Subject: Folding quadcopter frame, 200 a year

Hello,

We rent heavy-lift drones to survey and film crews. We need a bare four-rotor folding frame, of the class the trade calls carbon frames. Our technicians add motors, electronics and batteries. Crews are rough with equipment and lose loose parts. We would take about 200 a year, at a middle price.

The wheelbase is 1200 mm, for 762 mm propellers. Take-off mass is 28 kg, including up to 13 kg of payload slung underneath, with 300 mm of free height below its mountings. Each rotor pulls up to 140 N at full throttle. The frame itself should weigh no more than 3.0 kg. Landings are rough, so count on twice the take-off weight on its feet.

One person must fold or open it in under a minute, without tools or loose pieces, while it stands on its own feet. Folded, with the propellers off, it goes into a van bay 850 x 700 x 650 mm. Opened, each rotor may have at most 3 mm of up-and-down play.

It has to accept what we already own:
- motor mounts that clamp on a round 40 mm arm end, 1.1 kg each with the motor
- two battery packs of 220 x 120 x 70 mm, 7 kg together, changed in the field without tools
- control boards with M3 holes on 30.5 and 45 mm squares

Motor leads must not hang outside or get pinched when the arms fold. The drones work outdoors in dry weather, with strong sun and dust.

The maker is a small general machine shop. It has no supply of carbon fibre, and this volume won't pay for hardened moulds or dies.

Regards,
Fleet manager

# The design

## What the loads ask

At full throttle each rotor lifts with 140 N, 329 mm outside the fold pivot: 46 N m at each hinge. All four give 560 N on 28 kg, so payload and packs also see about 2 g. A 2 g landing puts 28 × 9.81 × 2 / 4 = 137 N on each of four feet.

Rotors on a 600 mm radius stand 849 mm apart, which leaves 87 mm between propeller tips.

## Choosing the layout

| Choice | Taken | Rejected, and why |
|---|---|---|
| Folding | Arms drop, umbrella fashion | Sideways: only the latch would hold the arm in yaw. Plug-in arms: loose pieces, and a connector for every lead |
| Body | Two 2 mm plates, 44 mm apart | One 4 mm plate of equal mass: about 400 times less stiff in bending (2 × 2 × 23² against 4³/12) |
| Feet | Skids under the body | Feet on the arms: it couldn't stand while folding |
| Struts | Lean out 20°, track 594 mm | Upright from the same roots: track 248 mm. With the mass centre near 400 mm up, it tips at 17° instead of 37° |
| Arm tube | Aluminium, 40 mm, 1 mm wall | Laminate, 2 mm wall: as heavy, but a fifth as stiff. Aluminium, 2 mm wall: 1.9 times stiffer, but 108 g more per arm |

With dropping arms, thrust presses each arm onto a solid stop. If a latch opens in flight, lift still holds the arm up. The skids set the folded footprint either way.

## A hinge that doesn't rattle

Each arm socket turns on a 6 mm pin between two cheeks of a root block. Behind the pin the socket ends in a forked tail, which lands on the block's floor 22 mm from the pivot. The stop force is 46 N m / 22 mm = 2.1 kN, and the pin carries 2.2 kN. With the cheek's force taken at mid-cheek, 1.12 kN × 7.1 mm / 16.8 mm³ gives about 470 MPa where the pin's thread ends, and the disc springs' pull adds 1,200 N / 15.5 mm² = 77 MPa. It is therefore hardened stainless steel, which yields above 1,000 MPa. Fatigue at the thread's notch must still be worked out before release, and the thread shortened if the pin falls short.

About 53 N m reaches the middle of the block. Over plates 46 mm apart between mid-planes, that is 1.15 kN a plate, or 190 N on each of six M3 screws.

A sprung latch slides between the tail and a bridge in the block. A plain plunger with 0.1 mm of clearance would give 1.5 mm at the rotor from that clearance alone, and wear couldn't be taken up. I use a 6° wedge, shallow enough to lock by friction. A stop screw leaves 0.06 mm in all and is reset as the wedge wears. With 0.04 mm at the pivot, the rotor moves about 0.10 × 329 / 22 = 1.5 mm.

Two springs push the latch home with 8 N. A thumb trigger draws it back 8 mm, with the arm lifted slightly.

Disc springs press friction washers with about 1,200 N: 2 × 0.25 × 1,200 N × 4.8 mm = 2.9 N m. The arm therefore sinks instead of dropping.

## Leads through the fold

Leads run inside the tube, through a 16 x 34 mm slot, over the pivot pin and between the tail's prongs. A trough 15 mm wide and 5 mm deep keeps them below the stop faces. They need a little slack at the hinge.

## Packs and payload between the struts

The packs stand on edge on a floor clamped to the struts. Angle stops 222 mm apart locate them, and two straps hold them down. The front is a door with a toggle catch. To come out, a pack is lifted 13 mm over the front stop.

Payload hangs from four M4 points on 154 x 326 mm, one in each bracket, so it loads the struts and not the floor.

The floor also ties the struts together. On a 2 g landing a strut sees 137 N × 116 mm = 15.9 N m at the bracket. Its 20 mm tube with 1 mm wall has a modulus of 270 mm³: 59 MPa.

The skids are 16 mm aluminium tube with 1.5 mm wall. With the load in the middle of each foam foot, 208 mm along from the strut, a skid sees 137 N × 208 mm / 227 mm³ = 126 MPa. Aluminium yields near 240 MPa; laminate breaks at roughly 100 MPa, and would bend until the clamps touched the ground. The aluminium bends by about 7 mm of the 10 mm under the clamps, and the foam may give the rest. About an eighth of the skid's moment, 3.6 N m, goes into the strut and adds 13 MPa there.

## Materials and processes at 200 a year

| Pieces | Material | Process and what it asks |
|---|---|---|
| Plates, walls, deck, battery floor, box panels | Phenolic laminate, 1 to 2 mm | Routed: flat outlines, round inside corners, tabs with cutter reliefs |
| Struts | Phenolic laminate tube | Sawn, and drilled in a jig |
| Arm tubes, skids | Aluminium 6061-T6 tube | Sawn and deburred; arm tubes drilled in a jig |
| Root blocks | Aluminium 7075-T6 | Milled from bar; pivot reamed through both cheeks at once |
| Sockets, latches, tees, brackets, caps | Aluminium 6061-T6 | Milled: open pockets, saw slits for clamps |
| Standoffs, collars | Aluminium 6061-T6 | Turned |
| Box posts, stops, jamb | Aluminium 6061-T6 | Stock bar and angle, sawn and drilled |
| Pivot pins | Stainless steel 420 | Turned, hardened, ground |
| Latch springs | Stainless spring steel 301 | Coiled, with closed ends |
| Hatch cover | ASA | Vacuum formed on a cheap raised tool; needs draft |
| Foot sleeves, battery pads | Foam | Cut from tube and sheet |

Bushes, disc springs, washers, dowel pins, hinges, catch, straps, plugs, grommet, screws and nuts are bought. Nothing here needs carbon fibre, or a hardened mould or die.

## Building and servicing it

Leg sockets, standoffs and four complete arm units go on the lower plate. Walls stand in its slots, and the upper plate closes the body. Hatch cover and deck follow, then struts with bonded tees, the battery box, and last the skids.

An arm comes out by its pivot pin. The boards are reached by removing the deck and cover, twelve screws in all.

## Check against the request

| Target | Result |
|---|---|
| 1200 mm wheelbase, 762 mm propellers | Met: 87 mm between tips |
| 140 N a rotor | To be tested: tube 140 N × 271 mm / 1,165 mm³ = 33 MPa, pin about 550 MPa with its fatigue not yet worked out, but see below |
| Frame 3.0 kg | Missed: estimated 3.78 kg, to be weighed. Aluminium arm tubes and skids account for 4 × 55 + 2 × 65 = 350 g more than laminate ones; leaving off the deck and the battery box's panels would win back about 0.26 kg, and their posts, hinges, catch and screws 0.11 kg more, which still leaves 3.41 kg |
| 28 kg with 13 kg payload | Missed: 3.78 + 4.4 + 7 + 13 = 28.18 kg, before propellers, boards and leads. I set the payload limit at 28 kg less the weight of each drone ready to fly: 12.82 kg less the weight of those, which are still to be weighed |
| 300 mm under the payload points | Met: 332 mm, less up to 10 mm of sag in skids and foam and about 8 mm of strut bend at full weight |
| 2 g landing | Skids met: even with the load at a foot's end, 137 N × 292 mm / 227 mm³ = 176 MPa, against about 240 MPa for the aluminium; they would then bend until the clamps touched the ground, which limits the stress. Struts not shown: they then see at most 59 + 19 = 78 MPa, against roughly 100 MPa for the laminate in a single landing. Repeated landings are to be tested, and the struts need a thicker wall if they crack |
| Van bay | Met: 738 x 634 x 590 mm |
| Folding under a minute, no tools | No tools or loose pieces; time to be tested |
| 3 mm rotor play | 1.5 mm at nominal sizes; to be tested after wear |
| Motor clamps, boards | Met: round 40 mm arm ends, both hole squares |
| Pack change without tools | Straps and catch work by hand; reaching the buckles with a payload on is to be tested |
| Leads inside, not pinched | Route provided; to be tested with real leads |
| Sun and dust | To be tested; the hinges have no seals, and must get wipers if grit jams or quickly wears them |
| Middle price | Not costed; the shop must price the milled pieces before this can be judged |

The main weak spot is stiffness. With a laminate tube at about 7 GPa, an arm tip would bend 6 mm at full thrust. With its motor it would ring near 24 Hz, below the 42 to 55 Hz I expect from the rotors, so every run-up would pass through resonance. The arm tubes are therefore aluminium (69 GPa), at about 55 g more per arm, and bend 0.6 mm. On a rigid body such an arm would ring near 24 × √(69 / 7) = 75 Hz, but the laminate plates bend too and may bring it down to the rotors' range or below. I don't release this frame for flight as it stands. A whole frame must be rung before release, and its plates stiffened if it doesn't stay above 55 Hz.

One smaller trade-off and one open point remain. An arm with its motor on comes to rest short of the folded stop and must be pushed home. The strap buckles sit under the floor, which is only 12 mm above the payload points, so the payload must leave room for a hand. If yours can't, the buckles must move up beside the packs.

The model that follows has neither stiffer plates nor a lighter build, and I can't release it until a whole frame rings clear of the rotors. Would you accept a frame of about 3.78 kg that carries less than 13 kg, or would you rather give up the deck and the box's panels to save part of that weight?

design.py (build123d, millimetres) builds the pieces and their assembly, and ends with product, the parts list, where each made piece names the folder of its shop programs. Its other words: bodies: what moves as one, the first standing still; joins: how the copies of a body hold; joints: a tree, each at 0 in the pose drawn; after: joints that move first; holds_by: the pair that keeps a setting, or hand, or load; flexible: thin and springy; stops: copies that meet at the end of a range; springs: their two ends; order: each copy with the way it comes from, and how far; show: about six seconds of the product at work; slack: loose by nature, but captive; in_place: wound, tied or threaded where it sits; carries: the load of its use; yearly: how many are made in a year; spec: the ratings, loads, sizes and flows of such a product; drives: what moves each axis; tools: tool points with their payload. Part 1 of 2:

FILE: design.py
"""Folding carbon quadcopter frame, 1200 mm wheelbase, sold without drives or electronics.

The arms lie along x and y. The body's pieces are drawn with x along the skids, and stand turned by 45 degrees.
A hinge's pieces are drawn about its pivot, with x outward and z up."""
import math

from build123d import *


CARBON = "phenolic laminate"
ALUMINIUM = "aluminium 6061-T6"
BLOCK_ALLOY = "aluminium 7075-T6"
PIN_STEEL = "stainless steel 420"

# Screw holes
M2, M2_CLEAR, M2_5, M2_5_CLEAR = 2, 2.3, 2.5, 2.7
M3, M3_PITCH, M3_CORE, M3_CLEAR = 3, 0.5, 2.5, 3.2
M4, M4_PITCH, M4_CORE = 4, 0.7, 3.3
THREAD_DEPTH, CORE_DEPTH = 7.5, 9  # blind M3 holes
SPOT_FACE_D = 6.2
LEAD_IN = 0.5

# Body
BODY_TURN = 45
BODY_Z = 495  # underside of the lower plate
PLATE_T, PANEL_T = 2, 1.5  # stock sheet
BODY_SIDE, BODY_GAP = 366, 44
EAR_END, EAR_W, EAR_R = 249, 50, 3
WALL_FACE, WALL_L = 181, 290  # outer face from the centre; length between two root blocks
TAB_W, TAB_PITCH = 14, 78
TAB_SLOT_L, TAB_SLOT_W = 15.8, 1.7  # round-ended, as the router leaves them
PORT_W, PORT_H, PORT_Z, PORT_R = 21, 16, 2, 1  # for a switch or plug; height above the wall's middle
VENT_L, VENT_W, VENT_Y = 23, 6, 63
STANDOFF_D, END_CHAMFER = 5, 0.3  # deck posts, and the standoffs between the plates
EDGE_STANDOFFS = [(x, y) for x in (-172, 172) for y in (-47.5, 47.5)] + [(0, -165), (0, 165)]
COVER_STANDOFFS = [(x, y) for x in (-40, 40) for y in (-106, 106)]
HATCH_W, HATCH_SIDE, HATCH_R = 180, 104, 10
LEAD_SLOT_AT, LEAD_SLOT_L, LEAD_SLOT_W = (-150, -23), 18, 6
MAST_HOLE_AT, MAST_HOLE_D = (-160, -79), 5
SPARE_HOLES = [(x, y) for x in (-114, -104) for y in (-96, 96)]
BOARD_PATTERNS = (30.5, 45)  # flight controller and distribution board squares, M3
BAY_WINDOW_FROM, BAY_WINDOW_TO, BAY_WEB, BAY_WINDOW_R = 35, 92, 28, 8  # in the lower plate, between webs on the arms' lines
GROMMET_AT = (-125, 0)  # battery leads, just inside the door
LOWER_Z = BODY_Z + PLATE_T
UPPER_Z = LOWER_Z + BODY_GAP
TOP_Z = UPPER_Z + PLATE_T

# Deck and hatch cover
DECK_L, DECK_W, DECK_R = 226, 300, 16
DECK_POSTS = [(x, y) for x in (-100, -64, 64, 100) for y in (-142, 142)]
DECK_Z = TOP_Z + BODY_GAP
COVER_W, COVER_SIDE, COVER_H, COVER_CORNER_R = 198, 115, 26, 12
COVER_T, COVER_DRAFT, COVER_TOP_R, COVER_FOOT_R = 1, 5, 4, 1.5
FLANGE_L, FLANGE_W, FLANGE_SIDE, FLANGE_R = 210, 226, 120, 10
COLLAR_D, COLLAR_H, COLLAR_RIM_D, COLLAR_RIM_T = 6, COVER_T + 0.1, 9, 1  # takes a cover screw's load past the plastic
COVER_HOLE = 6.6  # room for the cover to grow in the sun

# Root block
PIVOT_RADIUS, PIVOT_UP = 271, 14  # from the centre; above the lower plate
PIVOT_Z = LOWER_Z + PIVOT_UP
PIVOT_D, PIN_D, PIN_THREAD, PIN_CORE = 6, 5.98, 9.5, 11.5  # H7 on f7
BLOCK_BOTTOM, BLOCK_TOP = -PIVOT_UP, BODY_GAP - PIVOT_UP
BLOCK_REAR, BLOCK_FRONT, BLOCK_W = -77, -22, 48
GATE_W, ROOM_W, POCKET_R = 36, 36.4, 5  # between the cheeks; behind the bridge
BLOCK_SCREWS = [(x, y) for x in (-72, -49.5, -27) for y in (-21, 21)]
CHEEK_R, CHEEK_TOP = 6.5, 23
FLOOR_Z, FLOOR_REAR, SMALL_R = -4, -31, 3.3
LEDGE_W, LEDGE_FRONT = 26, -13.5
BLEND_R = 3.048  # 0.12 inch, where the ledge meets the cheeks and the tail meets the ears
TROUGH_W, TROUGH_Z = 15, -9  # keeps the motor leads below and between the two lands of the stop
STOP_END, STOP_RELIEF = -19, 0.5  # only the tail's tip bears, where the walls carry the floor
BRIDGE_REAR, BRIDGE_Z = -27, 19
SPRING_SEAT, SPRING_BAR_Z = -72, 18
NOTCH_W, NOTCH_TOP = 7.6, 27
WINDOWS = [(-38.5, 18, 14, 14), (-38.5, -1.5, 14, 14), (-60.75, 8, 16.5, 35)]  # x, z, length, height

# Latch
LATCH_TRAVEL = 8
WEDGE_ANGLE, WEDGE_AT = 6, (-22, 7.5)  # self-locking face between nose and tail
WEDGE_PLAY, NOSE_PLAY = 0.02, 0.04  # over the tail and under the bridge, with the latch on its stop screw: 0.9 at the rotor
NOSE_X, NOSE_TOP, NOSE_LEAD, NOSE_ROOT_R = -18, BRIDGE_Z - NOSE_PLAY, 2.5, 1.7
LATCH_REAR, LATCH_FRONT, LATCH_TOP, LATCH_HEEL = -55, -30, 26.6, -28  # guided from rear to front
LATCH_W, WING_W, WING_TOP = 25.6, 35, 13.5
RIB_TOP = 22
ARCH_W, ARCH_TOP, ARCH_END = TROUGH_W, 16, -21  # hollow from behind
TRIGGER_X = LATCH_FRONT
TRIGGER_W, TRIGGER_T, TRIGGER_BEND_Z, TRIGGER_R, TRIGGER_SWEEP = 6.8, 4, 37, 10, 55
TRIGGER_SLOT_W, TRIGGER_SLOT_R = 8.8, 0.9
TRIGGER_SLOT = (TRIGGER_X - TRIGGER_T - LATCH_TRAVEL, BRIDGE_REAR + 0.5)  # its inner end stops the latch
ROD_D, ROD_L, ROD_LEAD, ROD_Y, ROD_Z = 4, BLOCK_FRONT - BLOCK_REAR, 0.4, 9.5, 23  # ISO 2338 pins, h8
ROD_SEAT, ROD_HOLE, ROD_GUIDE = 3.97, 4.03, 4.1  # pressed into the spring bar; located in the bridge; running in the latch
STOP_SCREW_L, STOP_HOLE, STOP_THREAD, STOP_CORE = 30, 3.5, 11, 12.5  # its head meets the spring bar and ends the latch's forward travel
SPRING_WIRE, SPRING_OD, SPRING_COILS, SPRING_FREE = 0.5, 5.5, 11, 27  # 4 N each shut, 7 N open
SPRING_L = LATCH_REAR - SPRING_SEAT

# Arm socket and tube, along the tube's own x
ARM_TILT = 5
FOLD_ANGLE = 90 + ARM_TILT  # until the arm hangs plumb
ARM_D, ARM_L, ARM_UP = 40, 343, 7  # seat for 40 mm motor clamps; the axis passes above the pivot
ARM_WALL = 1
ROTOR_HOLE_D, ROTOR_HOLE_IN = 4.5, 23
SOCKET_D, SOCKET_BORE = 44, 40.1
SOCKET_REAR, SOCKET_END = 7, 60
SOCKET_SEAT = 11  # the tube's end
LUG_L, LUG_W, LUG_DROP, LUG_SCREW_DROP, LUG_SCREWS, ROOT_R = 27, 14, 32.5, 28.5, (40, 53), 5.7
SLIT_W, SLIT_SAW_D, SLIT_OVER, SLIT_X = 2, 50, 5, 38  # the slit runs on past the lug and ends in the cross bolt's hole
BOLT_X, BOLT_FLAT_L, BOLT_FLAT_DEPTH = 22, 7, 0.4
BOLT_SEAT = SOCKET_D / 2 - BOLT_FLAT_DEPTH
FRICTION_OD, FRICTION_ID, FRICTION_T = 13, 6.2, 1.5  # a washer between each ear and its cheek, ground to 0.02 in thickness
FORK_PLAY = 0.1  # room for the coat and for the washers to slip in; the pivot's screws draw the cheeks in by what is left
FORK_W = GATE_W - 2 * FRICTION_T - FORK_PLAY
FORK_INSIDE, FORK_TOP, FORK_STEP, EAR_BOTTOM = 16, 19, -13, (-5, -9)
TAIL_R, TAIL_W, TAIL_NECK, TAIL_EDGE_R = 25.5, 25.6, -12, 1
CABLE_SLOT_H = 34
LEDGE_END = ARM_UP - SOCKET_D / 2  # the folded socket rests here, in a saddle of its own radius

# Landing gear
LEG_LEAN, STRUT_X, SKID_Y = 20, 77, 297
STRUT_D, SKID_D, SKID_OVERALL = 20, 16, 738
STRUT_WALL, SKID_WALL, STRUT_L = 1, 1.5, 490
SLEEVE_D, SLEEVE_BORE, SLEEVE_L = 40, 14.5, 168  # stretched over the skid
SKID_Z = SLEEVE_D / 2
LEG_L = (BODY_Z - SKID_Z) / math.cos(math.radians(LEG_LEAN))  # from the skid's axis to the lower plate
SPLIT = 0.3  # each half of a split clamp stops short of the tube's middle by this
TEE_D, TEE_BORE, TEE_H, TEE_SEAT = 23, 20.2, 40, 10.5  # 0.1 of epoxy all round
TEE_L, TEE_W, TEE_RIB_W, TEE_EAR_TOP, TEE_EDGE_R = 25, 30, 16, 5.3, 2
TEE_SCREWS = [(x, y) for x in (-12, 12) for y in (-9, 9)]  # from below
CAP_WALL, CAP_EAR_T = 2, 3
LEG_SOCKET_D, LEG_SOCKET_BORE, LEG_SOCKET_L, LEG_FLANGE_T = 23, 20.1, 40, 9
LEG_SOCKET_SEAT = LEG_L - TEE_SEAT - STRUT_L
LEG_EAR_AT, LEG_EAR_R = (7.5, 17), 4.5
LEG_RIB_W, LEG_RIB_END, LEG_PINCHES = 10, 20, [(-16, -35.5), (-16, -26)]
LEG_SLIT_W, LEG_SAW_D, LEG_SAW_X, LEG_SAW_Z = 1, 40, -25.5, -25  # the slit runs through the rib and the wall, up to the flange
LEG_BOLT_IN, LEG_BOLT_SEAT = 11, LEG_SOCKET_D / 2 - BOLT_FLAT_DEPTH  # cross bolt, from the strut's end
LEG_BOLT_Z = -LEG_SOCKET_SEAT - LEG_BOLT_IN
LEG_SCREWS = [(8.5, -LEG_EAR_AT[1]), (8.5, LEG_EAR_AT[1]), (-14.5, 0)]  # outward and along the skid, on the lower plate

# Battery box
TRAY_Z = 344  # underside of the floor
TRAY_L, TRAY_W, TRAY_R = 274, 326, 32
BRACKET_T, BRACKET_W, BRACKET_EAR_X, BRACKET_HEAD = 12, 34, -10, -17
BRACKET_ARM_W, BRACKET_ARM_T, BRACKET_END, BRACKET_SCREWS = 11, 5, -47, (-28, -42)
BRACKET_CAP_L, BRACKET_CAP_SCREW, BRACKET_THREAD, BRACKET_CORE = 13, 14, 6, 7
BRACKET_Z = TRAY_Z - BRACKET_T / 2
PAYLOAD_Y, PAYLOAD_THREAD, PAYLOAD_CORE = 163, 8, 10  # an M4 hard point under each bracket, 154 x 326, for the owner's rails or load
BOX_END, BOX_W, BOX_BACK_T = 135, 200, 1  # from the middle to the inside of the door and of the back
PACK_L, BOX_H = 220, 120  # for two packs of 220 x 120 x 70
BOX_POST = 6.35  # 1/4 inch square bar
BOX_POST_XS, BOX_POST_Y = (-115, BOX_END - BOX_POST / 2), (BOX_W - BOX_POST) / 2 - PANEL_T
BOX_BACK_SCREWS, BOX_SIDE_SCREWS = (27, 110), (16, 101)  # heights above the floor
BOX_WINDOW_L, BOX_WINDOW_H, BOX_WINDOW_R, BOX_WINDOW_PITCH, BOX_WINDOW_Z = 70, 90, 10, 79, 60
ANGLE_LEG, ANGLE_T = 15.875, 1.6  # 5/8 inch angle, for the pack stops and the jamb
PACK_STOP_X, PACK_STOP_L, PACK_STOP_SCREWS = PACK_L / 2 + 1, 182, [(9, y) for y in (-84, 84)]  # from post to post, so that the loaded floor keeps the sides upright
TRAY_SLOT_L, TRAY_SLOT_W, TRAY_SLOT_GRID = 30, 12, (17, 36, 6, 5)  # pitches and counts
STRAP_X, STRAP_Y, STRAP_W, STRAP_T, STRAP_SLOT_L, STRAP_SLOT_W = 70, 72, 20, 1.2, 25, 4  # 20 mm webbing
BUCKLE_L, BUCKLE_W, BUCKLE_BAR = 10, 25, 2
PAD_L, PAD_W, PAD_T, PAD_R = 30, 136, 3, 3  # under each strap
BOX_Z = TRAY_Z + PLATE_T

# Battery door: two butt hinges inside its left edge, and a toggle catch at its right
LEAF_L, LEAF_W, LEAF_T, KNUCKLE_D, KNUCKLE_PIN, KNUCKLE_PLAY = 25, 10, 0.9, 3.5, 1.7, 0.15  # the leaf's width is from the pin
LEAF_HOLES = [(6.1, y) for y in (-8, 8)]
DOOR_HINGE_ZS = (41, 100)  # above the floor
DOOR_PIN_X, DOOR_PIN_Y = KNUCKLE_D / 2 - BOX_END, BOX_W / 2 - PANEL_T - KNUCKLE_D / 2
DOOR_EDGE, DOOR_GAP, DOOR_SWING = 98.5, 1.5, 90  # its free edge from the middle; over the floor; until it meets the side's edge
CATCH_AT = (88, DOOR_HINGE_ZS[0])  # the lever's pivot on the door
CATCH_T, CATCH_HOLES, CATCH_BASE_L, CATCH_BASE_W = 0.8, (-6.5, -17), 21, 7.5
CATCH_SET = 1  # each way, in the door's slots under the catch's base
CATCH_PIVOT_Z, CATCH_RIVET, CATCH_EAR_R = 5, 2, 2.7
LEVER_L, LEVER_W, LEVER_R, LEVER_SWING = 25, 9.4, 3.8, 90
BAIL_AT, BAIL_L, BAIL_W, BAIL_WIRE = (-4, 3.6), 18.1, 13.2, 1.8  # on the wire's centre line
BAIL_SLACK, BAIL_SWING = 75, 90  # against the open lever: lying behind the hook; lifted clear
BAIL_DIP = math.degrees(math.asin(PANEL_T / BAIL_L))  # the hook lies behind the door's face, so the bail draws the door onto the jamb
HOOK_X = BAIL_AT[0] + math.sqrt(BAIL_L ** 2 - PANEL_T ** 2) - BAIL_WIRE / 2  # from the lever's pivot
HOOK_W, HOOK_PLATE_L, HOOK_PLATE_W, HOOK_HOLES = 7.5, 9.5, 15, [(6, y) for y in (-4.25, 4.25)]
JAMB_Y = BOX_W / 2 - PANEL_T - ANGLE_T  # its heel, from the middle

# Bought parts
BUSH_OD, BUSH_L, BUSH_LEAD, BUSH_MOUTH, BUSH_JOINT = 8, 6, 0.6, 0.2, 0.16
DISC_OD, DISC_ID, DISC_T, DISC_CONE, DISC_COUNT = 12.5, 6.2, 0.7, 0.1, 2  # DIN 2093 A, nested; the free cone is 0.3, and pressed to this they give 1200 N
DISC_STACK = DISC_COUNT * DISC_T + DISC_CONE
PIN_SHORT = 0.6  # the friction screw never reaches the pin's end
PIN_L = BLOCK_W + DISC_STACK - PIN_SHORT
PLUG_HEAD, PLUG_DEEP, PLUG_SKIN, PLUG_RIB_T, PLUG_GRIP = 3, 11, 1.2, 0.9, 0.3  # the ribs are larger than the skid's bore, and fold back
GROMMET_HOLE, GROMMET_BORE, GROMMET_OD, GROMMET_LIP = 25, 19, 31, 2
SKID_L = SKID_OVERALL - 2 * PLUG_HEAD

ON_BASE = (Align.CENTER, Align.CENTER, Align.MIN)
HANGING = (Align.CENTER, Align.CENTER, Align.MAX)
SIGNS = (-1, 1)


def sin(degrees):
    return math.sin(math.radians(degrees))


def cos(degrees):
    return math.cos(math.radians(degrees))


def tan(degrees):
    return math.tan(math.radians(degrees))


def turned(point, degrees):
    x, y = point
    return x * cos(degrees) - y * sin(degrees), x * sin(degrees) + y * cos(degrees)


def strut_y(z):
    """How far a strut's axis lies from the centre at that height."""
    return SKID_Y - (z - SKID_Z) * tan(LEG_LEAN)


def wedge_z(x):
    return WEDGE_AT[1] + (x - WEDGE_AT[0]) * tan(WEDGE_ANGLE)


ARM_ANGLES = [90 * k - BODY_TURN for k in range(4)]  # as the plates see them
STANDOFFS = EDGE_STANDOFFS + COVER_STANDOFFS
BLOCK_HOLES = [turned((PIVOT_RADIUS + x, y), a) for a in ARM_ANGLES for x, y in BLOCK_SCREWS]
LEG_HOLES = [(i * STRUT_X + along, j * (strut_y(BODY_Z) + out)) for j in SIGNS for i in SIGNS for out, along in LEG_SCREWS]
BRACKET_HOLES = [(i * STRUT_X, j * (strut_y(BRACKET_Z) + out)) for j in SIGNS for i in SIGNS for out in BRACKET_SCREWS]
PAYLOAD_X = PAYLOAD_Y - strut_y(BRACKET_Z)
BOX_POSTS = [(x, j * BOX_POST_Y) for x in BOX_POST_XS for j in SIGNS]
PACK_STOP_HOLES = [(i * (PACK_STOP_X + x), y) for i in SIGNS for x, y in PACK_STOP_SCREWS]
DOOR_HINGE_HOLES = [(x - DOOR_PIN_Y, z + y) for z in DOOR_HINGE_ZS for x, y in LEAF_HOLES]
SIDE_HINGE_HOLES = [(x + DOOR_PIN_X, z + y) for z in DOOR_HINGE_ZS for x, y in LEAF_HOLES]
JAMB_SIDE_HOLES = [(BOX_END + DOOR_PIN_X + x, LEAF_L / 2 + y) for x, y in LEAF_HOLES]  # from its heel, and from its end
JAMB_HOOK_HOLES = [(CATCH_AT[0] + HOOK_X + x - JAMB_Y, LEAF_L / 2 + y) for x, y in HOOK_HOLES]
TAB_XS = (-TAB_PITCH, 0, TAB_PITCH)


# Features and outlines that several pieces share

def blind_thread(d=M3, core=M3_CORE, depth=THREAD_DEPTH, core_depth=CORE_DEPTH):
    """A blind tapped hole, down from each current location."""
    Cylinder(d / 2, depth, align=HANGING, mode=Mode.SUBTRACT)
    Cylinder(core / 2, core_depth, align=HANGING, mode=Mode.SUBTRACT)


def mouth(d, size=LEAD_IN):
    """A lead-in chamfer on the bore below each current location."""
    Cone(d / 2, d / 2 + size, size, align=HANGING, mode=Mode.SUBTRACT)


def corners(sketch, *points):
    return [sketch.vertices().sort_by_distance((x, y, 0))[0] for x, y in points]


def slab(x0, x1, y0, y1, radius=0):
    """A rectangle by its sides."""
    with BuildSketch() as sketch:
        with Locations(((x0 + x1) / 2, (y0 + y1) / 2)):
            Rectangle(x1 - x0, y1 - y0)
        if radius:
            fillet(sketch.vertices(), radius)
    return sketch.sketch


def octagon(length, width, side, radius):
    """A rectangle with corners cut at 45 degrees; side is what is left of its two ends."""
    with BuildSketch() as sketch:
        Rectangle(length, width)
        chamfer(sketch.vertices(), (width - side) / 2)
        fillet(sketch.vertices(), radius)
    return sketch.sketch


def ring_with_lug(d, lug_w, lug_end, root_r):
    """A round barrel with a clamp lug toward -x."""
    with BuildSketch() as sketch:
        Circle(d / 2)
        add(slab(-lug_end, 0, -lug_w / 2, lug_w / 2))
        fillet(corners(sketch, *[(-d / 2, s * lug_w / 2) for s in SIGNS]), root_r)
        fillet(sketch.vertices().group_by(Axis.X)[0], 1)
    return sketch.sketch


def saw_cut(d, start, end):
    """What the slitting saw sweeps between two places of its centre."""
    with BuildSketch() as sketch:
        SlotCenterPoint(((start[0] + end[0]) / 2, (start[1] + end[1]) / 2), end, d)
    return sketch.sketch


def make_tube(d, bore, length):
    with BuildPart() as tube:
        with BuildSketch():
            Circle(d / 2)
            Circle(bore / 2, mode=Mode.SUBTRACT)
        extrude(amount=length)
    return tube.part


# Body

def main_plate_outline():
    """Outline, wall slots and screw holes of both main plates."""
    ear_root = BODY_SIDE / math.sqrt(2) - EAR_W / 2
    ear = [(ear_root, -EAR_W / 2), (EAR_END, -EAR_W / 2), (EAR_END, EAR_W / 2), (ear_root, EAR_W / 2)]
    with BuildSketch() as sketch:
        Polygon(*[turned(p, a) for a in ARM_ANGLES for p in ear], align=None)
        fillet(sketch.vertices(), EAR_R)
        with PolarLocations(WALL_FACE - PANEL_T / 2, 4), Locations(*[(0, x) for x in TAB_XS]):
            SlotOverall(TAB_SLOT_L, TAB_SLOT_W, rotation=90, mode=Mode.SUBTRACT)
        with Locations(*BLOCK_HOLES, *STANDOFFS):
            Circle(M3_CLEAR / 2, mode=Mode.SUBTRACT)
    return sketch.sketch


def make_upper_plate():
    with BuildPart() as plate:
        with BuildSketch():
            add(main_plate_outline())
            add(octagon(HATCH_W, HATCH_W, HATCH_SIDE, HATCH_R), mode=Mode.SUBTRACT)
            with PolarLocations(PIVOT_RADIUS + sum(TRIGGER_SLOT) / 2, 4, start_angle=BODY_TURN):
                RectangleRounded(TRIGGER_SLOT[1] - TRIGGER_SLOT[0], TRIGGER_SLOT_W, TRIGGER_SLOT_R, mode=Mode.SUBTRACT)
            with Locations(LEAD_SLOT_AT):
                SlotOverall(LEAD_SLOT_L, LEAD_SLOT_W, mode=Mode.SUBTRACT)
            with Locations(MAST_HOLE_AT):
                Circle(MAST_HOLE_D / 2, mode=Mode.SUBTRACT)
            with Locations(*DECK_POSTS, *SPARE_HOLES):
                Circle(M3_CLEAR / 2, mode=Mode.SUBTRACT)
        extrude(amount=PLATE_T)
    return plate.part


def bay_window():
    inner, outer = (x - BAY_WEB / 2 / sin(BODY_TURN) for x in (BAY_WINDOW_FROM, BAY_WINDOW_TO))
    with BuildSketch() as sketch:
        Polygon((BAY_WINDOW_FROM, -inner), (BAY_WINDOW_TO, -outer), (BAY_WINDOW_TO, outer), (BAY_WINDOW_FROM, inner), align=None)
        fillet(sketch.vertices(), BAY_WINDOW_R)
    return sketch.sketch


def make_lower_plate():
    with BuildPart() as plate:
        with BuildSketch():
            add(main_plate_outline())
            with PolarLocations(0, 4):
                add(bay_window(), mode=Mode.SUBTRACT)
            with Locations(*LEG_HOLES):
                Circle(M3_CLEAR / 2, mode=Mode.SUBTRACT)
            for pitch in BOARD_PATTERNS:
                with GridLocations(pitch, pitch, 2, 2):
                    Circle(M3_CLEAR / 2, mode=Mode.SUBTRACT)
            with Locations(GROMMET_AT):
                Circle(GROMMET_HOLE / 2, mode=Mode.SUBTRACT)
        extrude(amount=PLATE_T)
    return plate.part


def wall_outline():
    with BuildSketch() as sketch:
        Rectangle(WALL_L, BODY_GAP)
        with Locations(*[(x, 0) for x in TAB_XS]):
            Rectangle(TAB_W, BODY_GAP + 2 * PLATE_T)
            with GridLocations(TAB_W + TAB_SLOT_W, BODY_GAP, 2, 2):  # cutter reliefs at the tabs' roots
                Circle(TAB_SLOT_W / 2, mode=Mode.SUBTRACT)
    return sketch.sketch


def make_side_wall():
    with BuildPart() as wall:
        extrude(wall_outline(), PANEL_T)
    return wall.part


def make_front_wall():
    with BuildPart() as wall:
        with BuildSketch():
            add(wall_outline())
            with Locations((0, PORT_Z)):
                RectangleRounded(PORT_W, PORT_H, PORT_R, mode=Mode.SUBTRACT)
                with GridLocations(2 * VENT_Y, 0, 2, 1):
                    RectangleRounded(VENT_L, VENT_W, PORT_R, mode=Mode.SUBTRACT)
        extrude(amount=PANEL_T)
    return wall.part


def make_standoff():
    with BuildPart() as standoff:
        Cylinder(STANDOFF_D / 2, BODY_GAP, align=ON_BASE)
        chamfer(standoff.edges().filter_by(GeomType.CIRCLE), END_CHAMFER)
        with Locations(Pos(0, 0, BODY_GAP), Rot(180, 0, 0)):
            blind_thread()
    return standoff.part


def make_deck():
    with BuildPart() as deck:
        with BuildSketch():
            RectangleRounded(DECK_L, DECK_W, DECK_R)
            with Locations(*DECK_POSTS):
                Circle(M3_CLEAR / 2, mode=Mode.SUBTRACT)
        extrude(amount=PANEL_T)
    return deck.part


def cover_dome(inset, plinth):
    """The cover's crown, set in from its outside, on a plinth that ends at the flange."""
    width, height = COVER_W - 2 * inset, COVER_H - inset
    foot = COVER_T - inset
    with BuildPart() as dome:
        for z in (foot, height):
            lean = (z - COVER_T) * tan(COVER_DRAFT)
            with BuildSketch(Plane.XY.offset(z)):
                add(octagon(width - 2 * lean, width - 2 * lean, COVER_SIDE - 2 * (inset + lean) * tan(22.5), COVER_CORNER_R - inset - lean))
        loft(ruled=True)
        fillet(dome.faces().sort_by(Axis.Z)[-1].edges(), COVER_TOP_R - inset)
        with Locations((0, 0, foot)):
            Box(FLANGE_L + 2 * plinth, FLANGE_W + 2 * plinth, plinth, align=HANGING)
        level = dome.faces().filter_by(Plane.XY).sort_by(Axis.Z)[1]
        fillet(level.inner_wires()[0].edges(), COVER_FOOT_R + inset)
    return dome.part


def flange_outline():
    return octagon(FLANGE_L, FLANGE_W, FLANGE_SIDE, FLANGE_R)


def make_hatch_cover():
    with BuildPart() as cover:
        extrude(flange_outline(), 2 * COVER_H)
        add(cover_dome(0, 5), mode=Mode.INTERSECT)
        add(cover_dome(COVER_T, 10), mode=Mode.SUBTRACT)
        with Locations(*COVER_STANDOFFS):
            Hole(COVER_HOLE / 2)
    return cover.part


def make_cover_collar():
    with BuildPart() as collar:
        Cylinder(COLLAR_D / 2, COLLAR_H, align=ON_BASE)
        with Locations((0, 0, COLLAR_H)):
            Cylinder(COLLAR_RIM_D / 2, COLLAR_RIM_T, align=ON_BASE)
        Hole(M3_CLEAR / 2)
    return collar.part


# Hinge

def block_plan():
    return slab(BLOCK_REAR, CHEEK_R + 0.5, -BLOCK_W / 2, BLOCK_W / 2)


def block_room(x0, x1):
    """A pocket between the block's walls, in plan."""
    return slab(x0, x1, -ROOM_W / 2, ROOM_W / 2, POCKET_R)


def block_gates():
    """The openings between the cheeks, from the front, each on its floor: past the ledge, over its end, over the stop, under the bridge."""
    over = 2 * POCKET_R
    sizes = ((LEDGE_FRONT, BLOCK_BOTTOM - over, BLOCK_TOP + over), (STOP_END, FLOOR_Z - STOP_RELIEF, BLOCK_TOP + over),
             (BLOCK_FRONT, FLOOR_Z, BLOCK_TOP + over), (FLOOR_REAR - 0.5, FLOOR_Z, BRIDGE_Z))
    return [Plane.YZ.offset(x) * slab(-GATE_W / 2, GATE_W / 2, z0, z1, POCKET_R) for x, z0, z1 in sizes]


def block_trough():
    return Plane.YZ.offset(FLOOR_REAR - 0.5) * slab(-TROUGH_W / 2, TROUGH_W / 2, TROUGH_Z, BRIDGE_Z / 2, POCKET_R)


def ledge_plan():
    """What stands below the cheeks, run out past the block: the cage, and the ledge that carries the tail."""
    with BuildSketch() as sketch:
        add(slab(BLOCK_REAR, BLOCK_FRONT, -BLOCK_W, BLOCK_W))
        add(slab(BLOCK_FRONT, 2 * CHEEK_R, -LEDGE_W / 2, LEDGE_W / 2))
        fillet(corners(sketch, *[(BLOCK_FRONT, s * LEDGE_W / 2) for s in SIGNS]), POCKET_R)
    return sketch.sketch


def ledge_saddle():
    """The folded socket's barrel, in plan, as far as it reaches into the ledge."""
    with BuildSketch() as sketch:
        with Locations((ARM_UP, 0)):
            Circle(SOCKET_D / 2)
        add(slab(2 * LEDGE_END, 0, -LEDGE_W / 2, LEDGE_W / 2), mode=Mode.INTERSECT)
    return sketch.sketch


def cheek_nose():
    """The waste in front of a cheek: round about the pivot, then leaning back as the socket's end face does."""
    tangent = turned((CHEEK_R, 0), ARM_TILT)
    top = (tangent[0] - (BLOCK_TOP - tangent[1]) * tan(ARM_TILT), BLOCK_TOP)
    with BuildSketch(Plane.XZ) as sketch:
        with BuildLine():
            RadiusArc((0, -CHEEK_R), tangent, -CHEEK_R)
            Polyline(tangent, top, (2 * CHEEK_R, BLOCK_TOP), (2 * CHEEK_R, BLOCK_BOTTOM), (0, BLOCK_BOTTOM), (0, -CHEEK_R))
        make_face()
    return sketch.sketch


def block_windows():
    with BuildSketch(Plane.XZ) as sketch:
        for x, z, length, height in WINDOWS:
            with Locations((x, z)):
                RectangleRounded(length, height, SMALL_R)
    return sketch.sketch


def rib_notch():
    return Plane.YZ.offset(BRIDGE_REAR) * slab(-NOTCH_W / 2, NOTCH_W / 2, BRIDGE_Z - 2 * SMALL_R, NOTCH_TOP, SMALL_R)


def make_root_block():
    past = 2 * POCKET_R
    with BuildPart() as block:
        extrude(Plane.XY.offset(BLOCK_BOTTOM) * ledge_plan(), PIVOT_UP - CHEEK_R)
        extrude(Plane.XY.offset(-CHEEK_R) * slab(BLOCK_REAR, 2 * CHEEK_R, -BLOCK_W, BLOCK_W), CHEEK_R + BLOCK_TOP)
        roots = block.edges().filter_by(Plane.XY).group_by(Axis.Z)[1]
        fillet(roots.filter_by(lambda e: e.center().X < CHEEK_R and abs(e.center().Y) < BLOCK_W - 1), BLEND_R)
        extrude(block_plan(), BODY_GAP, both=True, mode=Mode.INTERSECT)
        extrude(Plane.XY.offset(CHEEK_TOP) * slab(BLOCK_FRONT, past, -BLOCK_W, BLOCK_W), BODY_GAP, mode=Mode.SUBTRACT)
        extrude(cheek_nose(), BLOCK_W, both=True, mode=Mode.SUBTRACT)
        # rooms for the latch and the socket, and the cable way under the spring bar
        extrude(Plane.XY * block_room(SPRING_SEAT, BRIDGE_REAR), BODY_GAP, mode=Mode.SUBTRACT)
        extrude(Plane.XY.offset(SPRING_BAR_Z) * block_room(BLOCK_REAR - past, FLOOR_REAR), -BODY_GAP, mode=Mode.SUBTRACT)
        for opening in (*block_gates(), block_trough()):
            extrude(opening, BLOCK_W, mode=Mode.SUBTRACT)
        extrude(ledge_saddle(), BLOCK_BOTTOM, mode=Mode.SUBTRACT)
        extrude(rib_notch(), past, mode=Mode.SUBTRACT)
        extrude(block_windows(), BLOCK_W, both=True, mode=Mode.SUBTRACT)
        with Locations(Plane.XZ.offset(BLOCK_W / 2), Plane.ZX.offset(BLOCK_W / 2)):
            Hole(PIVOT_D / 2, BLOCK_W / 2)
            mouth(PIVOT_D, END_CHAMFER)
        for s in SIGNS:
            with Locations(Pos(BLOCK_FRONT, s * ROD_Y, ROD_Z) * Rot(0, 90, 0)):
                Hole(ROD_HOLE / 2, past)
            with Locations(Pos(SPRING_SEAT, s * ROD_Y, ROD_Z) * Rot(0, 90, 0)):
                Hole(ROD_SEAT / 2, past)
        with Locations(Pos(SPRING_SEAT, 0, ROD_Z) * Rot(0, 90, 0)):
            Hole(STOP_HOLE / 2, past)
        with Locations(*[Pos(x, y, z) * Rot(flip, 0, 0) for x, y in BLOCK_SCREWS for z, flip in ((BLOCK_TOP, 0), (BLOCK_BOTTOM, 180))]):
            blind_thread()
    return block.part


def latch_outline(level):
    """The latch from the side. level: "wing" (widest), "body", or "trigger" (the narrow middle)."""
    heel, chin = ((x, wedge_z(x) + WEDGE_PLAY) for x in (LATCH_HEEL, NOSE_X))
    bend = (TRIGGER_X - TRIGGER_T / 2 - TRIGGER_R, TRIGGER_BEND_Z)
    with BuildSketch(Plane.XZ) as sketch:
        Polygon(heel, chin, (NOSE_X, WING_TOP), (NOSE_X - NOSE_LEAD, NOSE_TOP), (LATCH_FRONT, NOSE_TOP), (LATCH_FRONT, LATCH_TOP), (LATCH_REAR, LATCH_TOP), (LATCH_REAR, NOSE_TOP), align=None)
        if level == "wing":
            add(slab(LATCH_REAR, 0, WING_TOP, BLOCK_TOP), mode=Mode.SUBTRACT)
        elif level == "body":
            fillet(corners(sketch, (LATCH_FRONT, NOSE_TOP)), NOSE_ROOT_R)
        else:
            add(slab(LATCH_FRONT, NOSE_X, WING_TOP, RIB_TOP))
            add(slab(TRIGGER_X - TRIGGER_T, TRIGGER_X, WING_TOP, TRIGGER_BEND_Z))
            with BuildLine(mode=Mode.PRIVATE) as curl:
                CenterArc(bend, TRIGGER_R, 0, TRIGGER_SWEEP)
            SlotArc(curl.line.edge(), TRIGGER_T)
            fillet(corners(sketch, (TRIGGER_X, RIB_TOP), (TRIGGER_X - TRIGGER_T, LATCH_TOP)), SMALL_R)
    return sketch.sketch


def latch_arch():
    return Plane.YZ.offset(ARCH_END) * slab(-ARCH_W / 2, ARCH_W / 2, -POCKET_R, ARCH_TOP, POCKET_R)


def make_latch():
    with BuildPart() as latch:
        for level, width in (("wing", WING_W), ("body", LATCH_W), ("trigger", TRIGGER_W)):
            extrude(latch_outline(level), width / 2, both=True)
        extrude(latch_arch(), LATCH_REAR - ARCH_END, mode=Mode.SUBTRACT)
        with Locations(*[Pos(LATCH_REAR, s * ROD_Y, ROD_Z) * Rot(0, 90, 0) for s in SIGNS]):
            Hole(ROD_GUIDE / 2)
        with Locations(Pos(LATCH_REAR, 0, ROD_Z) * Rot(0, -90, 0)):
            blind_thread(depth=STOP_THREAD, core_depth=STOP_CORE)
    return latch.part


def make_latch_spring():
    return make_tube(SPRING_OD, SPRING_OD - 2 * SPRING_WIRE, SPRING_L)


def make_pivot_pin():
    with BuildPart() as pin:
        Cylinder(PIN_D / 2, PIN_L, align=ON_BASE)
        chamfer(pin.edges().filter_by(GeomType.CIRCLE), END_CHAMFER)
        with Locations(Pos(0, 0, PIN_L), Rot(180, 0, 0)):
            blind_thread(M4, M4_CORE, PIN_THREAD, PIN_CORE)
    return pin.part


def socket_plane(x):
    """Across the socket on the tube's axis, with the sketch's -x downward."""
    return Plane((x, 0, ARM_UP), x_dir=(0, 0, 1), z_dir=(1, 0, 0))


def fork_outline():
    """The socket from the side: tail, ears and barrel. The tail's sole and wedge are set out level, with the arm up."""
    level = lambda x, z: turned((x, z), -ARM_TILT)
    sole, belly, neck, beyond = level(TAIL_NECK, FLOOR_Z), level(*EAR_BOTTOM), level(TAIL_NECK, wedge_z(TAIL_NECK)), 2 * TAIL_R
    root = (SOCKET_REAR, belly[1] - (SOCKET_REAR - belly[0]) * tan(ARM_TILT))
    with BuildSketch(Plane.XZ) as sketch:
        Polygon(level(-beyond, FLOOR_Z), sole, belly, root, (SOCKET_REAR, FORK_TOP), (0, FORK_TOP - SOCKET_REAR / 2), neck, level(-beyond, wedge_z(-beyond)), align=None)
        Circle(TAIL_R, mode=Mode.INTERSECT)
        fillet(sketch.vertices().sort_by(Axis.X)[:2], TAIL_EDGE_R)
        add(slab(SOCKET_REAR, SOCKET_END, ARM_UP - SOCKET_D, ARM_UP + SOCKET_D))
        fillet(corners(sketch, sole, belly, root, (SOCKET_REAR, FORK_TOP), neck, (0, FORK_TOP - SOCKET_REAR / 2)), ROOT_R)
    return sketch.sketch


def bolt_flats():
    """Seats for the cross bolt's head and nut, from the side."""
    with BuildSketch(Plane.XZ) as sketch:
        with Locations(*[(BOLT_X, ARM_UP + s * (BOLT_SEAT + 2 * ROOT_R)) for s in SIGNS]):
            RectangleRounded(BOLT_FLAT_L + 2 * ROOT_R, 4 * ROOT_R, ROOT_R)
    return sketch.sketch


def cable_slot():
    return socket_plane(SOCKET_REAR) * slab(-CABLE_SLOT_H / 2, CABLE_SLOT_H / 2, -FORK_INSIDE / 2, FORK_INSIDE / 2, ROOT_R)


SOCKET_SAW_Z = ARM_UP - SOCKET_BORE / 2 + SLIT_OVER - SLIT_SAW_D / 2


def make_arm_socket():
    with BuildPart() as socket:
        with BuildSketch(socket_plane(-TAIL_R - 1)):
            Circle(SOCKET_D / 2)
        extrude(amount=SOCKET_END + TAIL_R + 1)
        extrude(socket_plane(SOCKET_END) * ring_with_lug(SOCKET_D, LUG_W, LUG_DROP, ROOT_R), -LUG_L)
        extrude(fork_outline(), SOCKET_D, both=True, mode=Mode.INTERSECT)
        # the fork: a gap for the cables, ears between the cheeks, and a narrower tail
        with BuildSketch() as waste:
            add(slab(-2 * TAIL_R, SOCKET_REAR, -SOCKET_D, SOCKET_D))
            for s in SIGNS:
                add(slab(FORK_STEP, SOCKET_REAR, *sorted((s * FORK_INSIDE / 2, s * FORK_W / 2))), mode=Mode.SUBTRACT)
                add(slab(-2 * TAIL_R, FORK_STEP, *sorted((s * FORK_INSIDE / 2, s * TAIL_W / 2))), mode=Mode.SUBTRACT)
            fillet(corners(waste, *[(FORK_STEP, s * TAIL_W / 2) for s in SIGNS]), BLEND_R)
        extrude(amount=SOCKET_D, both=True, mode=Mode.SUBTRACT)
        extrude(cable_slot(), SOCKET_SEAT - SOCKET_REAR, mode=Mode.SUBTRACT)
        with Locations(socket_plane(SOCKET_END)):
            Hole(SOCKET_BORE / 2, SOCKET_END - SOCKET_SEAT)
            mouth(SOCKET_BORE)
        with Locations(Plane.XZ.offset(FORK_W / 2), Plane.ZX.offset(FORK_W / 2)):
            Hole(BUSH_OD / 2, FORK_W / 2)
            mouth(BUSH_OD, END_CHAMFER)
        # pinch clamp and cross bolt
        extrude(Plane.XZ * saw_cut(SLIT_SAW_D, (SLIT_X, SOCKET_SAW_Z), (SOCKET_END, SOCKET_SAW_Z)), SLIT_W / 2, both=True, mode=Mode.SUBTRACT)
        with Locations(*[Pos(x, LUG_W / 2, ARM_UP - LUG_SCREW_DROP) * Rot(-90, 0, 0) for x in LUG_SCREWS]):
            Hole(M3 / 2, LUG_W)
            Hole(M3_CLEAR / 2, LUG_W / 2)
        extrude(bolt_flats(), SOCKET_D, both=True, mode=Mode.SUBTRACT)
        with Locations((BOLT_X, 0, ARM_UP)):
            Hole(M3_CLEAR / 2)
    return socket.part


def make_arm_tube():
    with BuildPart() as tube:
        add(make_tube(ARM_D, ARM_D - 2 * ARM_WALL, ARM_L))
        for z, d in ((BOLT_X - SOCKET_SEAT, M3_CLEAR), (ARM_L - ROTOR_HOLE_IN, ROTOR_HOLE_D)):
            with Locations(Pos(0, 0, z) * Rot(0, 90, 0)):
                Hole(d / 2)
    return tube.part


# Landing gear: z runs up the strut, x outward, y along the skid

def leg_barrel_outline():
    """With a flat on each side for the cross bolt's head and nut."""
    with BuildSketch() as sketch:
        add(ring_with_lug(LEG_SOCKET_D, LEG_RIB_W, LEG_RIB_END, ROOT_R))
        Rectangle(4 * LEG_RIB_END, 2 * LEG_BOLT_SEAT, mode=Mode.INTERSECT)
    return sketch.sketch


def leg_flange_outline():
    x, y = LEG_EAR_AT
    with BuildSketch() as sketch:
        add(ring_with_lug(LEG_SOCKET_D, LEG_RIB_W, LEG_RIB_END, ROOT_R))
        with Locations((x, 0)):
            SlotCenterToCenter(2 * y, 2 * LEG_EAR_R, rotation=90)
        fillet(corners(sketch, *[(x - LEG_EAR_R, s * math.sqrt(LEG_SOCKET_D ** 2 / 4 - (x - LEG_EAR_R) ** 2)) for s in SIGNS]), ROOT_R)
    return sketch.sketch


LEVEL = Rot(0, LEG_LEAN, 0)  # the lower plate, as a strut sees it


def make_leg_socket():
    """Its origin is where the strut's axis meets the lower plate."""
    with BuildPart() as socket:
        extrude(Plane.XY.offset(-LEG_SOCKET_L) * leg_barrel_outline(), LEG_SOCKET_L)
        extrude(Plane.XY.offset(-LEG_FLANGE_T) * leg_flange_outline(), LEG_SOCKET_L)
        split(bisect_by=Plane(LEVEL), keep=Keep.BOTTOM)
        with Locations(Pos(0, 0, -LEG_SOCKET_L) * Rot(180, 0, 0)):
            Hole(LEG_SOCKET_BORE / 2, LEG_SOCKET_L - LEG_SOCKET_SEAT)
            mouth(LEG_SOCKET_BORE)
        extrude(Plane.XZ * saw_cut(LEG_SAW_D, (LEG_SAW_X, LEG_SAW_Z), (LEG_SAW_X, -LEG_SOCKET_L)), LEG_SLIT_W / 2, both=True, mode=Mode.SUBTRACT)
        with Locations(*[Pos(x, LEG_RIB_W / 2, z) * Rot(-90, 0, 0) for x, z in LEG_PINCHES]):
            Hole(M3 / 2, LEG_RIB_W)
            Hole(M3_CLEAR / 2, LEG_RIB_W / 2)
        with Locations(Pos(0, 0, LEG_BOLT_Z) * Rot(90, 0, 0)):
            Hole(M3_CLEAR / 2)
        with Locations(*[LEVEL * Pos(x, y) for x, y in LEG_SCREWS]):
            blind_thread()
    return socket.part


def make_strut():
    with BuildPart() as strut:
        add(make_tube(STRUT_D, STRUT_D - 2 * STRUT_WALL, STRUT_L))
        with Locations(Pos(0, 0, STRUT_L - LEG_BOLT_IN) * Rot(90, 0, 0)):
            Hole(M3_CLEAR / 2)
    return strut.part


def make_skid():
    return make_tube(SKID_D, SKID_D - 2 * SKID_WALL, SKID_L)


def make_foam_sleeve():
    return make_tube(SLEEVE_D, SLEEVE_BORE, SLEEVE_L)


def tee_foot_outline():
    return slab(-TEE_W / 2, TEE_W / 2, -TEE_L / 2, TEE_L / 2, TEE_EDGE_R)


def tee_rib_outline():
    meet = math.sqrt(TEE_D ** 2 - TEE_RIB_W ** 2) / 2
    with BuildSketch() as sketch:
        Circle(TEE_D / 2)
        Rectangle(TEE_RIB_W, TEE_L)
        fillet(corners(sketch, *[(i * TEE_RIB_W / 2, j * meet) for i in SIGNS for j in SIGNS]), POCKET_R)
    return sketch.sketch


def make_tee():
    with BuildPart() as tee:
        extrude(Plane.XY.offset(SPLIT) * tee_foot_outline(), TEE_EAR_TOP - SPLIT)
        extrude(Plane.XY.offset(TEE_EAR_TOP) * tee_rib_outline(), TEE_SEAT - TEE_EAR_TOP)
        with Locations((0, 0, TEE_H)):
            Cylinder(TEE_D / 2, TEE_H - TEE_SEAT, align=HANGING)
            Hole(TEE_BORE / 2, TEE_H - TEE_SEAT)
            mouth(TEE_BORE)
        with Locations(Plane.XZ):
            Hole(SKID_D / 2)
        with Locations(*TEE_SCREWS):
            Hole(M3 / 2)
    return tee.part


def cap_outline(d, width):
    """Half a ring with two ears, on the +y side of the tube."""
    r, ear = d / 2 + CAP_WALL, SPLIT + CAP_EAR_T
    with BuildSketch() as sketch:
        Circle(r)
        Rectangle(width, 2 * ear)
        add(slab(-width, width, -width, SPLIT), mode=Mode.SUBTRACT)
        fillet(corners(sketch, *[(s * math.sqrt(r * r - ear * ear), ear) for s in SIGNS]), SMALL_R)
        Circle(d / 2, mode=Mode.SUBTRACT)
    return sketch.sketch


def make_cap(d, width, length, screws):
    with BuildPart() as cap:
        extrude(cap_outline(d, width), length / 2, both=True)
        with Locations(*[Pos(x, SPLIT + CAP_EAR_T, z) * Rot(-90, 0, 0) for x, z in screws]):
            Hole(M3_CLEAR / 2)
            Cylinder(SPOT_FACE_D / 2, d, align=ON_BASE, mode=Mode.SUBTRACT)
    return cap.part


BRACKET_CAP_SCREWS = [(s * BRACKET_CAP_SCREW, 0) for s in SIGNS]


def make_tee_cap():
    return make_cap(SKID_D, TEE_W, TEE_L, TEE_SCREWS)


def make_bracket_cap():
    return make_cap(STRUT_D, BRACKET_W, BRACKET_CAP_L, BRACKET_CAP_SCREWS)


# Battery box

LEANING = Rot(0, -LEG_LEAN, 0)  # a strut, as the battery floor sees it


def bracket_plan():
    nose = BRACKET_T / 2 * tan(LEG_LEAN)
    half = [(nose, BRACKET_W / 2), (BRACKET_EAR_X, BRACKET_W / 2), (BRACKET_HEAD, BRACKET_ARM_W / 2), (BRACKET_END, BRACKET_ARM_W / 2)]
    with BuildSketch() as sketch:
        Polygon(*half, *[(x, -y) for x, y in reversed(half)], align=None)
        fillet(corners(sketch, *[(x, s * y) for x, y in half[1:] for s in SIGNS]), POCKET_R)
    return sketch.sketch


def make_tray_bracket():
    """Lies level, with its origin on the strut's axis."""
    with BuildPart() as bracket:
        extrude(bracket_plan(), BRACKET_T / 2, both=True)
        extrude(Plane.XY.offset(BRACKET_T / 2 - BRACKET_ARM_T) * slab(BRACKET_END - 1, BRACKET_HEAD - POCKET_R, -BRACKET_W, BRACKET_W), -BRACKET_T, mode=Mode.SUBTRACT)
        split(bisect_by=Plane(LEANING * Pos(-SPLIT, 0, 0) * Rot(0, 90, 0)), keep=Keep.BOTTOM)
        with Locations(LEANING):
            Hole(STRUT_D / 2)
        with Locations(*[LEANING * Pos(-SPLIT, y, z) * Rot(0, 90, 0) for y, z in BRACKET_CAP_SCREWS]):
            blind_thread(depth=BRACKET_THREAD, core_depth=BRACKET_CORE)
        with Locations(*[(x, 0) for x in BRACKET_SCREWS]):
            Hole(M3 / 2)
        with Locations(Pos(PAYLOAD_X, 0, -BRACKET_T / 2) * Rot(180, 0, 0)):
            blind_thread(M4, M4_CORE, PAYLOAD_THREAD, PAYLOAD_CORE)
    return bracket.part


def make_battery_floor():
    with BuildPart() as floor:
        with BuildSketch():
            RectangleRounded(TRAY_L, TRAY_W, TRAY_R)
            with GridLocations(*TRAY_SLOT_GRID):
                SlotOverall(TRAY_SLOT_L, TRAY_SLOT_W, rotation=90, mode=Mode.SUBTRACT)
            with GridLocations(2 * STRAP_X, 2 * STRAP_Y, 2, 2):
                SlotOverall(STRAP_SLOT_L, STRAP_SLOT_W, mode=Mode.SUBTRACT)
            with Locations(*BRACKET_HOLES, *BOX_POSTS, *PACK_STOP_HOLES):
                Circle(M3_CLEAR / 2, mode=Mode.SUBTRACT)
        extrude(amount=PLATE_T)
    return floor.part


def make_box_front():
    """The door, from outside, with y = 0 on the floor."""
    with BuildPart() as front:
        with BuildSketch():
            add(slab(-DOOR_PIN_Y, DOOR_EDGE, DOOR_GAP, BOX_H, 1))
            with Locations(*DOOR_HINGE_HOLES):
                Circle(M2_CLEAR / 2, mode=Mode.SUBTRACT)
            with Locations(CATCH_AT), Locations(*[(x, 0) for x in CATCH_HOLES]):
                SlotCenterToCenter(2 * CATCH_SET, M2_5_CLEAR, mode=Mode.SUBTRACT)
        extrude(amount=PANEL_T)
    return front.part


def make_box_back():
    with BuildPart() as back:
        with BuildSketch():
            add(slab(-BOX_W / 2, BOX_W / 2, 0, BOX_H, 1))
            with Locations((0, BOX_WINDOW_Z)), GridLocations(BOX_POST_Y, 0, 2, 1):
                RectangleRounded(BOX_WINDOW_L, BOX_WINDOW_H, BOX_WINDOW_R, mode=Mode.SUBTRACT)
            with Locations(*[(s * BOX_POST_Y, h) for s in SIGNS for h in BOX_BACK_SCREWS]):
                Circle(M3_CLEAR / 2, mode=Mode.SUBTRACT)
        extrude(amount=BOX_BACK_T)
    return back.part


def make_box_side():
    """The holes at its front end take the hinges on the left, and the jamb on the right."""
    with BuildPart() as side:
        with BuildSketch():
            add(slab(DOOR_PIN_X, BOX_END, 0, BOX_H, 1))
            with Locations((sum(BOX_POST_XS) / 2, BOX_WINDOW_Z)), GridLocations(BOX_WINDOW_PITCH, 0, 3, 1):
                RectangleRounded(BOX_WINDOW_L, BOX_WINDOW_H, BOX_WINDOW_R, mode=Mode.SUBTRACT)
            with Locations(*[(x, h) for x in BOX_POST_XS for h in BOX_SIDE_SCREWS]):
                Circle(M3_CLEAR / 2, mode=Mode.SUBTRACT)
            with Locations(*SIDE_HINGE_HOLES):
                Circle(M2_CLEAR / 2, mode=Mode.SUBTRACT)
        extrude(amount=PANEL_T)
    return side.part

def angle_section():
    """Its heel lies on the origin, and its legs along x and y."""
    with BuildSketch() as sketch:
        add(slab(0, ANGLE_LEG, 0, ANGLE_T))
        add(slab(0, ANGLE_T, 0, ANGLE_LEG))
    return sketch.sketch


def make_pack_stop():
    with BuildPart() as stop:
        extrude(angle_section(), PACK_STOP_L / 2, both=True)
        with Locations(*[Pos(x, 0, z) * Rot(90, 0, 0) for x, z in PACK_STOP_SCREWS]):
            Hole(M3_CLEAR / 2)
    return stop.part


def make_door_jamb():
    """One leg lies inside the box's side; the door shuts on the other, beside the catch plate."""
    with BuildPart() as jamb:
        extrude(angle_section(), LEAF_L)
        with Locations(*[Pos(x, 0, z) * Rot(90, 0, 0) for x, z in JAMB_SIDE_HOLES]):
            Hole(M2_CLEAR / 2)
        with Locations(*[Pos(0, y, z) * Rot(0, 90, 0) for y, z in JAMB_HOOK_HOLES]):
            Hole(M2_5_CLEAR / 2)
    return jamb.part


def make_box_post():
    with BuildPart() as post:
        Box(BOX_POST, BOX_POST, BOX_H, align=ON_BASE)
        with Locations(*[Pos(0, 0, h) * Rot(0, 90, 0) for h in BOX_BACK_SCREWS], *[Pos(0, 0, h) * Rot(90, 0, 0) for h in BOX_SIDE_SCREWS]):
            Hole(M3 / 2)
        with Locations(Rot(180, 0, 0)):
            blind_thread()
    return post.part


def make_battery_pad():
    with BuildPart() as pad:
        with BuildSketch():
            RectangleRounded(PAD_L, PAD_W, PAD_R)
        extrude(amount=PAD_T)
    return pad.part


# Bought parts

def key_socket(z, across, depth):
    with BuildSketch(Plane.XY.offset(z)) as hexagon:
        RegularPolygon(across / 2, 6, major_radius=False)
    extrude(hexagon.sketch, -depth, mode=Mode.SUBTRACT)


def make_button_screw(d, length):
    """ISO 7380."""
    head_r, head_h, key = 0.95 * d, 0.55 * d, {M2_5: 1.5, M3: 2, M4: 2.5}[d]
    with BuildPart() as screw:
        with BuildSketch(Plane.XZ):
            with BuildLine():
                Polyline((0.4 * d, head_h), (0, head_h), (0, -length), (0.38 * d, -length), (d / 2, 0.12 * d - length), (d / 2, 0), (head_r, 0), (head_r, 0.15 * head_h))
                RadiusArc((head_r, 0.15 * head_h), (0.4 * d, head_h), -1.1 * d)
            make_face()
        revolve(axis=Axis.Z)
        key_socket(head_h, key, 0.35 * d)
    return screw.part


def make_cap_screw(d, length):
    """ISO 4762."""
    head_d, key = {M2: (3.8, 1.5), M3: (5.5, 2.5)}[d]
    with BuildPart() as screw:
        Cylinder(head_d / 2, d, align=ON_BASE)
        Cylinder(d / 2, length, align=HANGING)
        rims = screw.edges().filter_by(GeomType.CIRCLE).sort_by(Axis.Z)
        chamfer([rims[0], rims[-1]], 0.1 * d)
        key_socket(d, key, 0.55 * d)
    return screw.part


def make_lock_nut(d):
    """ISO 10511."""
    flats, height = {M2: (4, 2.2), M2_5: (5, 2.75), M3: (5.5, 4)}[d]
    with BuildPart() as nut:
        with BuildSketch():
            RegularPolygon(flats / 2, 6, major_radius=False)
        extrude(amount=0.8 * d)
        Cylinder(0.47 * flats, height, align=ON_BASE)
        chamfer(nut.edges().filter_by(GeomType.CIRCLE).sort_by(Axis.Z)[-1], 0.13 * d)
        Hole(d / 2)
    return nut.part


def make_guide_rod():
    with BuildPart() as rod:
        Cylinder(ROD_D / 2, ROD_L, align=ON_BASE)
        chamfer(rod.edges().filter_by(GeomType.CIRCLE), ROD_LEAD)
    return rod.part


def make_pivot_bush():
    with BuildPart() as bush:
        Cylinder(BUSH_OD / 2, BUSH_L, align=ON_BASE)
        chamfer(bush.edges().filter_by(GeomType.CIRCLE), BUSH_LEAD, BUSH_LEAD * tan(20), reference=bush.faces().filter_by(GeomType.CYLINDER)[0])
        Hole(PIVOT_D / 2)
        chamfer(bush.edges().filter_by(GeomType.CIRCLE).group_by(SortBy.RADIUS)[0], BUSH_MOUTH)
        with Locations((0, -BUSH_OD / 2, 0)):
            Box(BUSH_JOINT, BUSH_OD, BUSH_L, align=ON_BASE, mode=Mode.SUBTRACT)
    return bush.part


def make_friction_washer():
    return make_tube(FRICTION_OD, FRICTION_ID, FRICTION_T)


def make_disc_spring():
    """At its working height, with the outer edge on z = 0."""
    with BuildPart() as disc:
        with BuildSketch(Plane.XZ):
            Polygon((DISC_OD / 2, 0), (DISC_OD / 2, DISC_T), (DISC_ID / 2, DISC_T + DISC_CONE), (DISC_ID / 2, DISC_CONE), align=None)
        revolve(axis=Axis.Z)
    return disc.part


def hinge_leaf(side, knuckles):
    """About the pin, which runs along y; the leaf lies toward that side of x, with its back downward."""
    pitch, r = LEAF_L / 3, KNUCKLE_D / 2
    with BuildPart() as leaf:
        with BuildSketch(Plane.XY.offset(-r)):
            add(slab(*sorted((side * (r + 0.2), side * LEAF_W)), -LEAF_L / 2, LEAF_L / 2))
            with Locations(*[(side * r, k * pitch) for k in knuckles]):
                Rectangle(KNUCKLE_D, pitch - KNUCKLE_PLAY)
            with Locations(*[(side * x, y) for x, y in LEAF_HOLES]):
                Circle(M2_CLEAR / 2, mode=Mode.SUBTRACT)
        extrude(amount=LEAF_T)
        with Locations(*[Pos(0, k * pitch, 0) * Rot(90, 0, 0) for k in knuckles]):
            Cylinder(r, pitch - KNUCKLE_PLAY)
    return leaf.part


def make_fixed_leaf():
    with BuildPart() as leaf:
        add(hinge_leaf(-1, SIGNS))
        Cylinder(KNUCKLE_PIN / 2, LEAF_L, rotation=(90, 0, 0))
    return leaf.part


def make_door_leaf():
    with BuildPart() as leaf:
        add(hinge_leaf(1, [0]))
        Cylinder(KNUCKLE_PIN / 2 + 0.03, LEAF_L, rotation=(90, 0, 0), mode=Mode.SUBTRACT)
    return leaf.part


def make_catch_base():
    """Its back lies on z = 0, and the lever's rivet runs along y above the origin."""
    with BuildPart() as base:
        extrude(slab(-CATCH_BASE_L, CATCH_EAR_R, -CATCH_BASE_W / 2, CATCH_BASE_W / 2), CATCH_T)
        fillet(base.edges().filter_by(Axis.Z).group_by(Axis.X)[0], CATCH_BASE_W / 3)
        with BuildSketch(Plane.XZ):
            add(slab(-CATCH_EAR_R, CATCH_EAR_R, 0, CATCH_PIVOT_Z))
            with Locations((0, CATCH_PIVOT_Z)):
                Circle(CATCH_EAR_R)
        extrude(amount=CATCH_BASE_W / 2, both=True)
        with Locations((0, 0, CATCH_T)):
            Box(3 * CATCH_EAR_R, CATCH_BASE_W - 2 * CATCH_T, 2 * CATCH_PIVOT_Z, align=ON_BASE, mode=Mode.SUBTRACT)
        with Locations(*[(x, 0) for x in CATCH_HOLES]):
            Hole(M2_5_CLEAR / 2)
        with Locations(*[Pos(0, 0, CATCH_PIVOT_Z) * Rot(90 * s, 0, 0) * Pos(0, 0, LEVER_W / 2 + 0.1) for s in SIGNS]):
            Cylinder(CATCH_RIVET / 2, LEVER_W, align=HANGING)
            Cylinder(0.8 * CATCH_RIVET, 0.6, align=ON_BASE)
    return base.part


def make_catch_lever():
    """A channel with a turned-up tail, shut, in its base's coordinates."""
    top, inside, bend = CATCH_PIVOT_Z + LEVER_R, LEVER_W - 2 * CATCH_T, -0.85 * LEVER_L
    with BuildPart() as lever:
        with BuildSketch(Plane.XZ):
            for centre, r in (((0, CATCH_PIVOT_Z), LEVER_R), (BAIL_AT, BAIL_WIRE / 2 + CATCH_T), ((-0.72 * LEVER_L, top - CATCH_T), CATCH_T)):
                with Locations(centre):
                    Circle(r)
            make_hull()
        extrude(amount=LEVER_W / 2, both=True)
        with BuildSketch(Plane.XZ):
            add(slab(-LEVER_L, 0, 0, top - CATCH_T))
            add(slab(0, LEVER_L, 0, 2 * top))
        extrude(amount=inside / 2, both=True, mode=Mode.SUBTRACT)
        with BuildSketch(Plane.XZ):
            Polygon((-0.7 * LEVER_L, top - CATCH_T), (-0.7 * LEVER_L, top), (bend, top), (-LEVER_L, top + 2 * CATCH_T), (-LEVER_L, top + CATCH_T), (bend, top - CATCH_T), align=None)
        extrude(amount=LEVER_W / 2, both=True)
        fillet(lever.edges().filter_by(Axis.Z).group_by(Axis.X)[0], LEVER_W / 7)
        for (x, z), d in (((0, CATCH_PIVOT_Z), CATCH_RIVET), (BAIL_AT, BAIL_WIRE)):
            with Locations(Pos(x, 0, z) * Rot(90, 0, 0)):
                Hole(d / 2 + 0.05)
    return lever.part
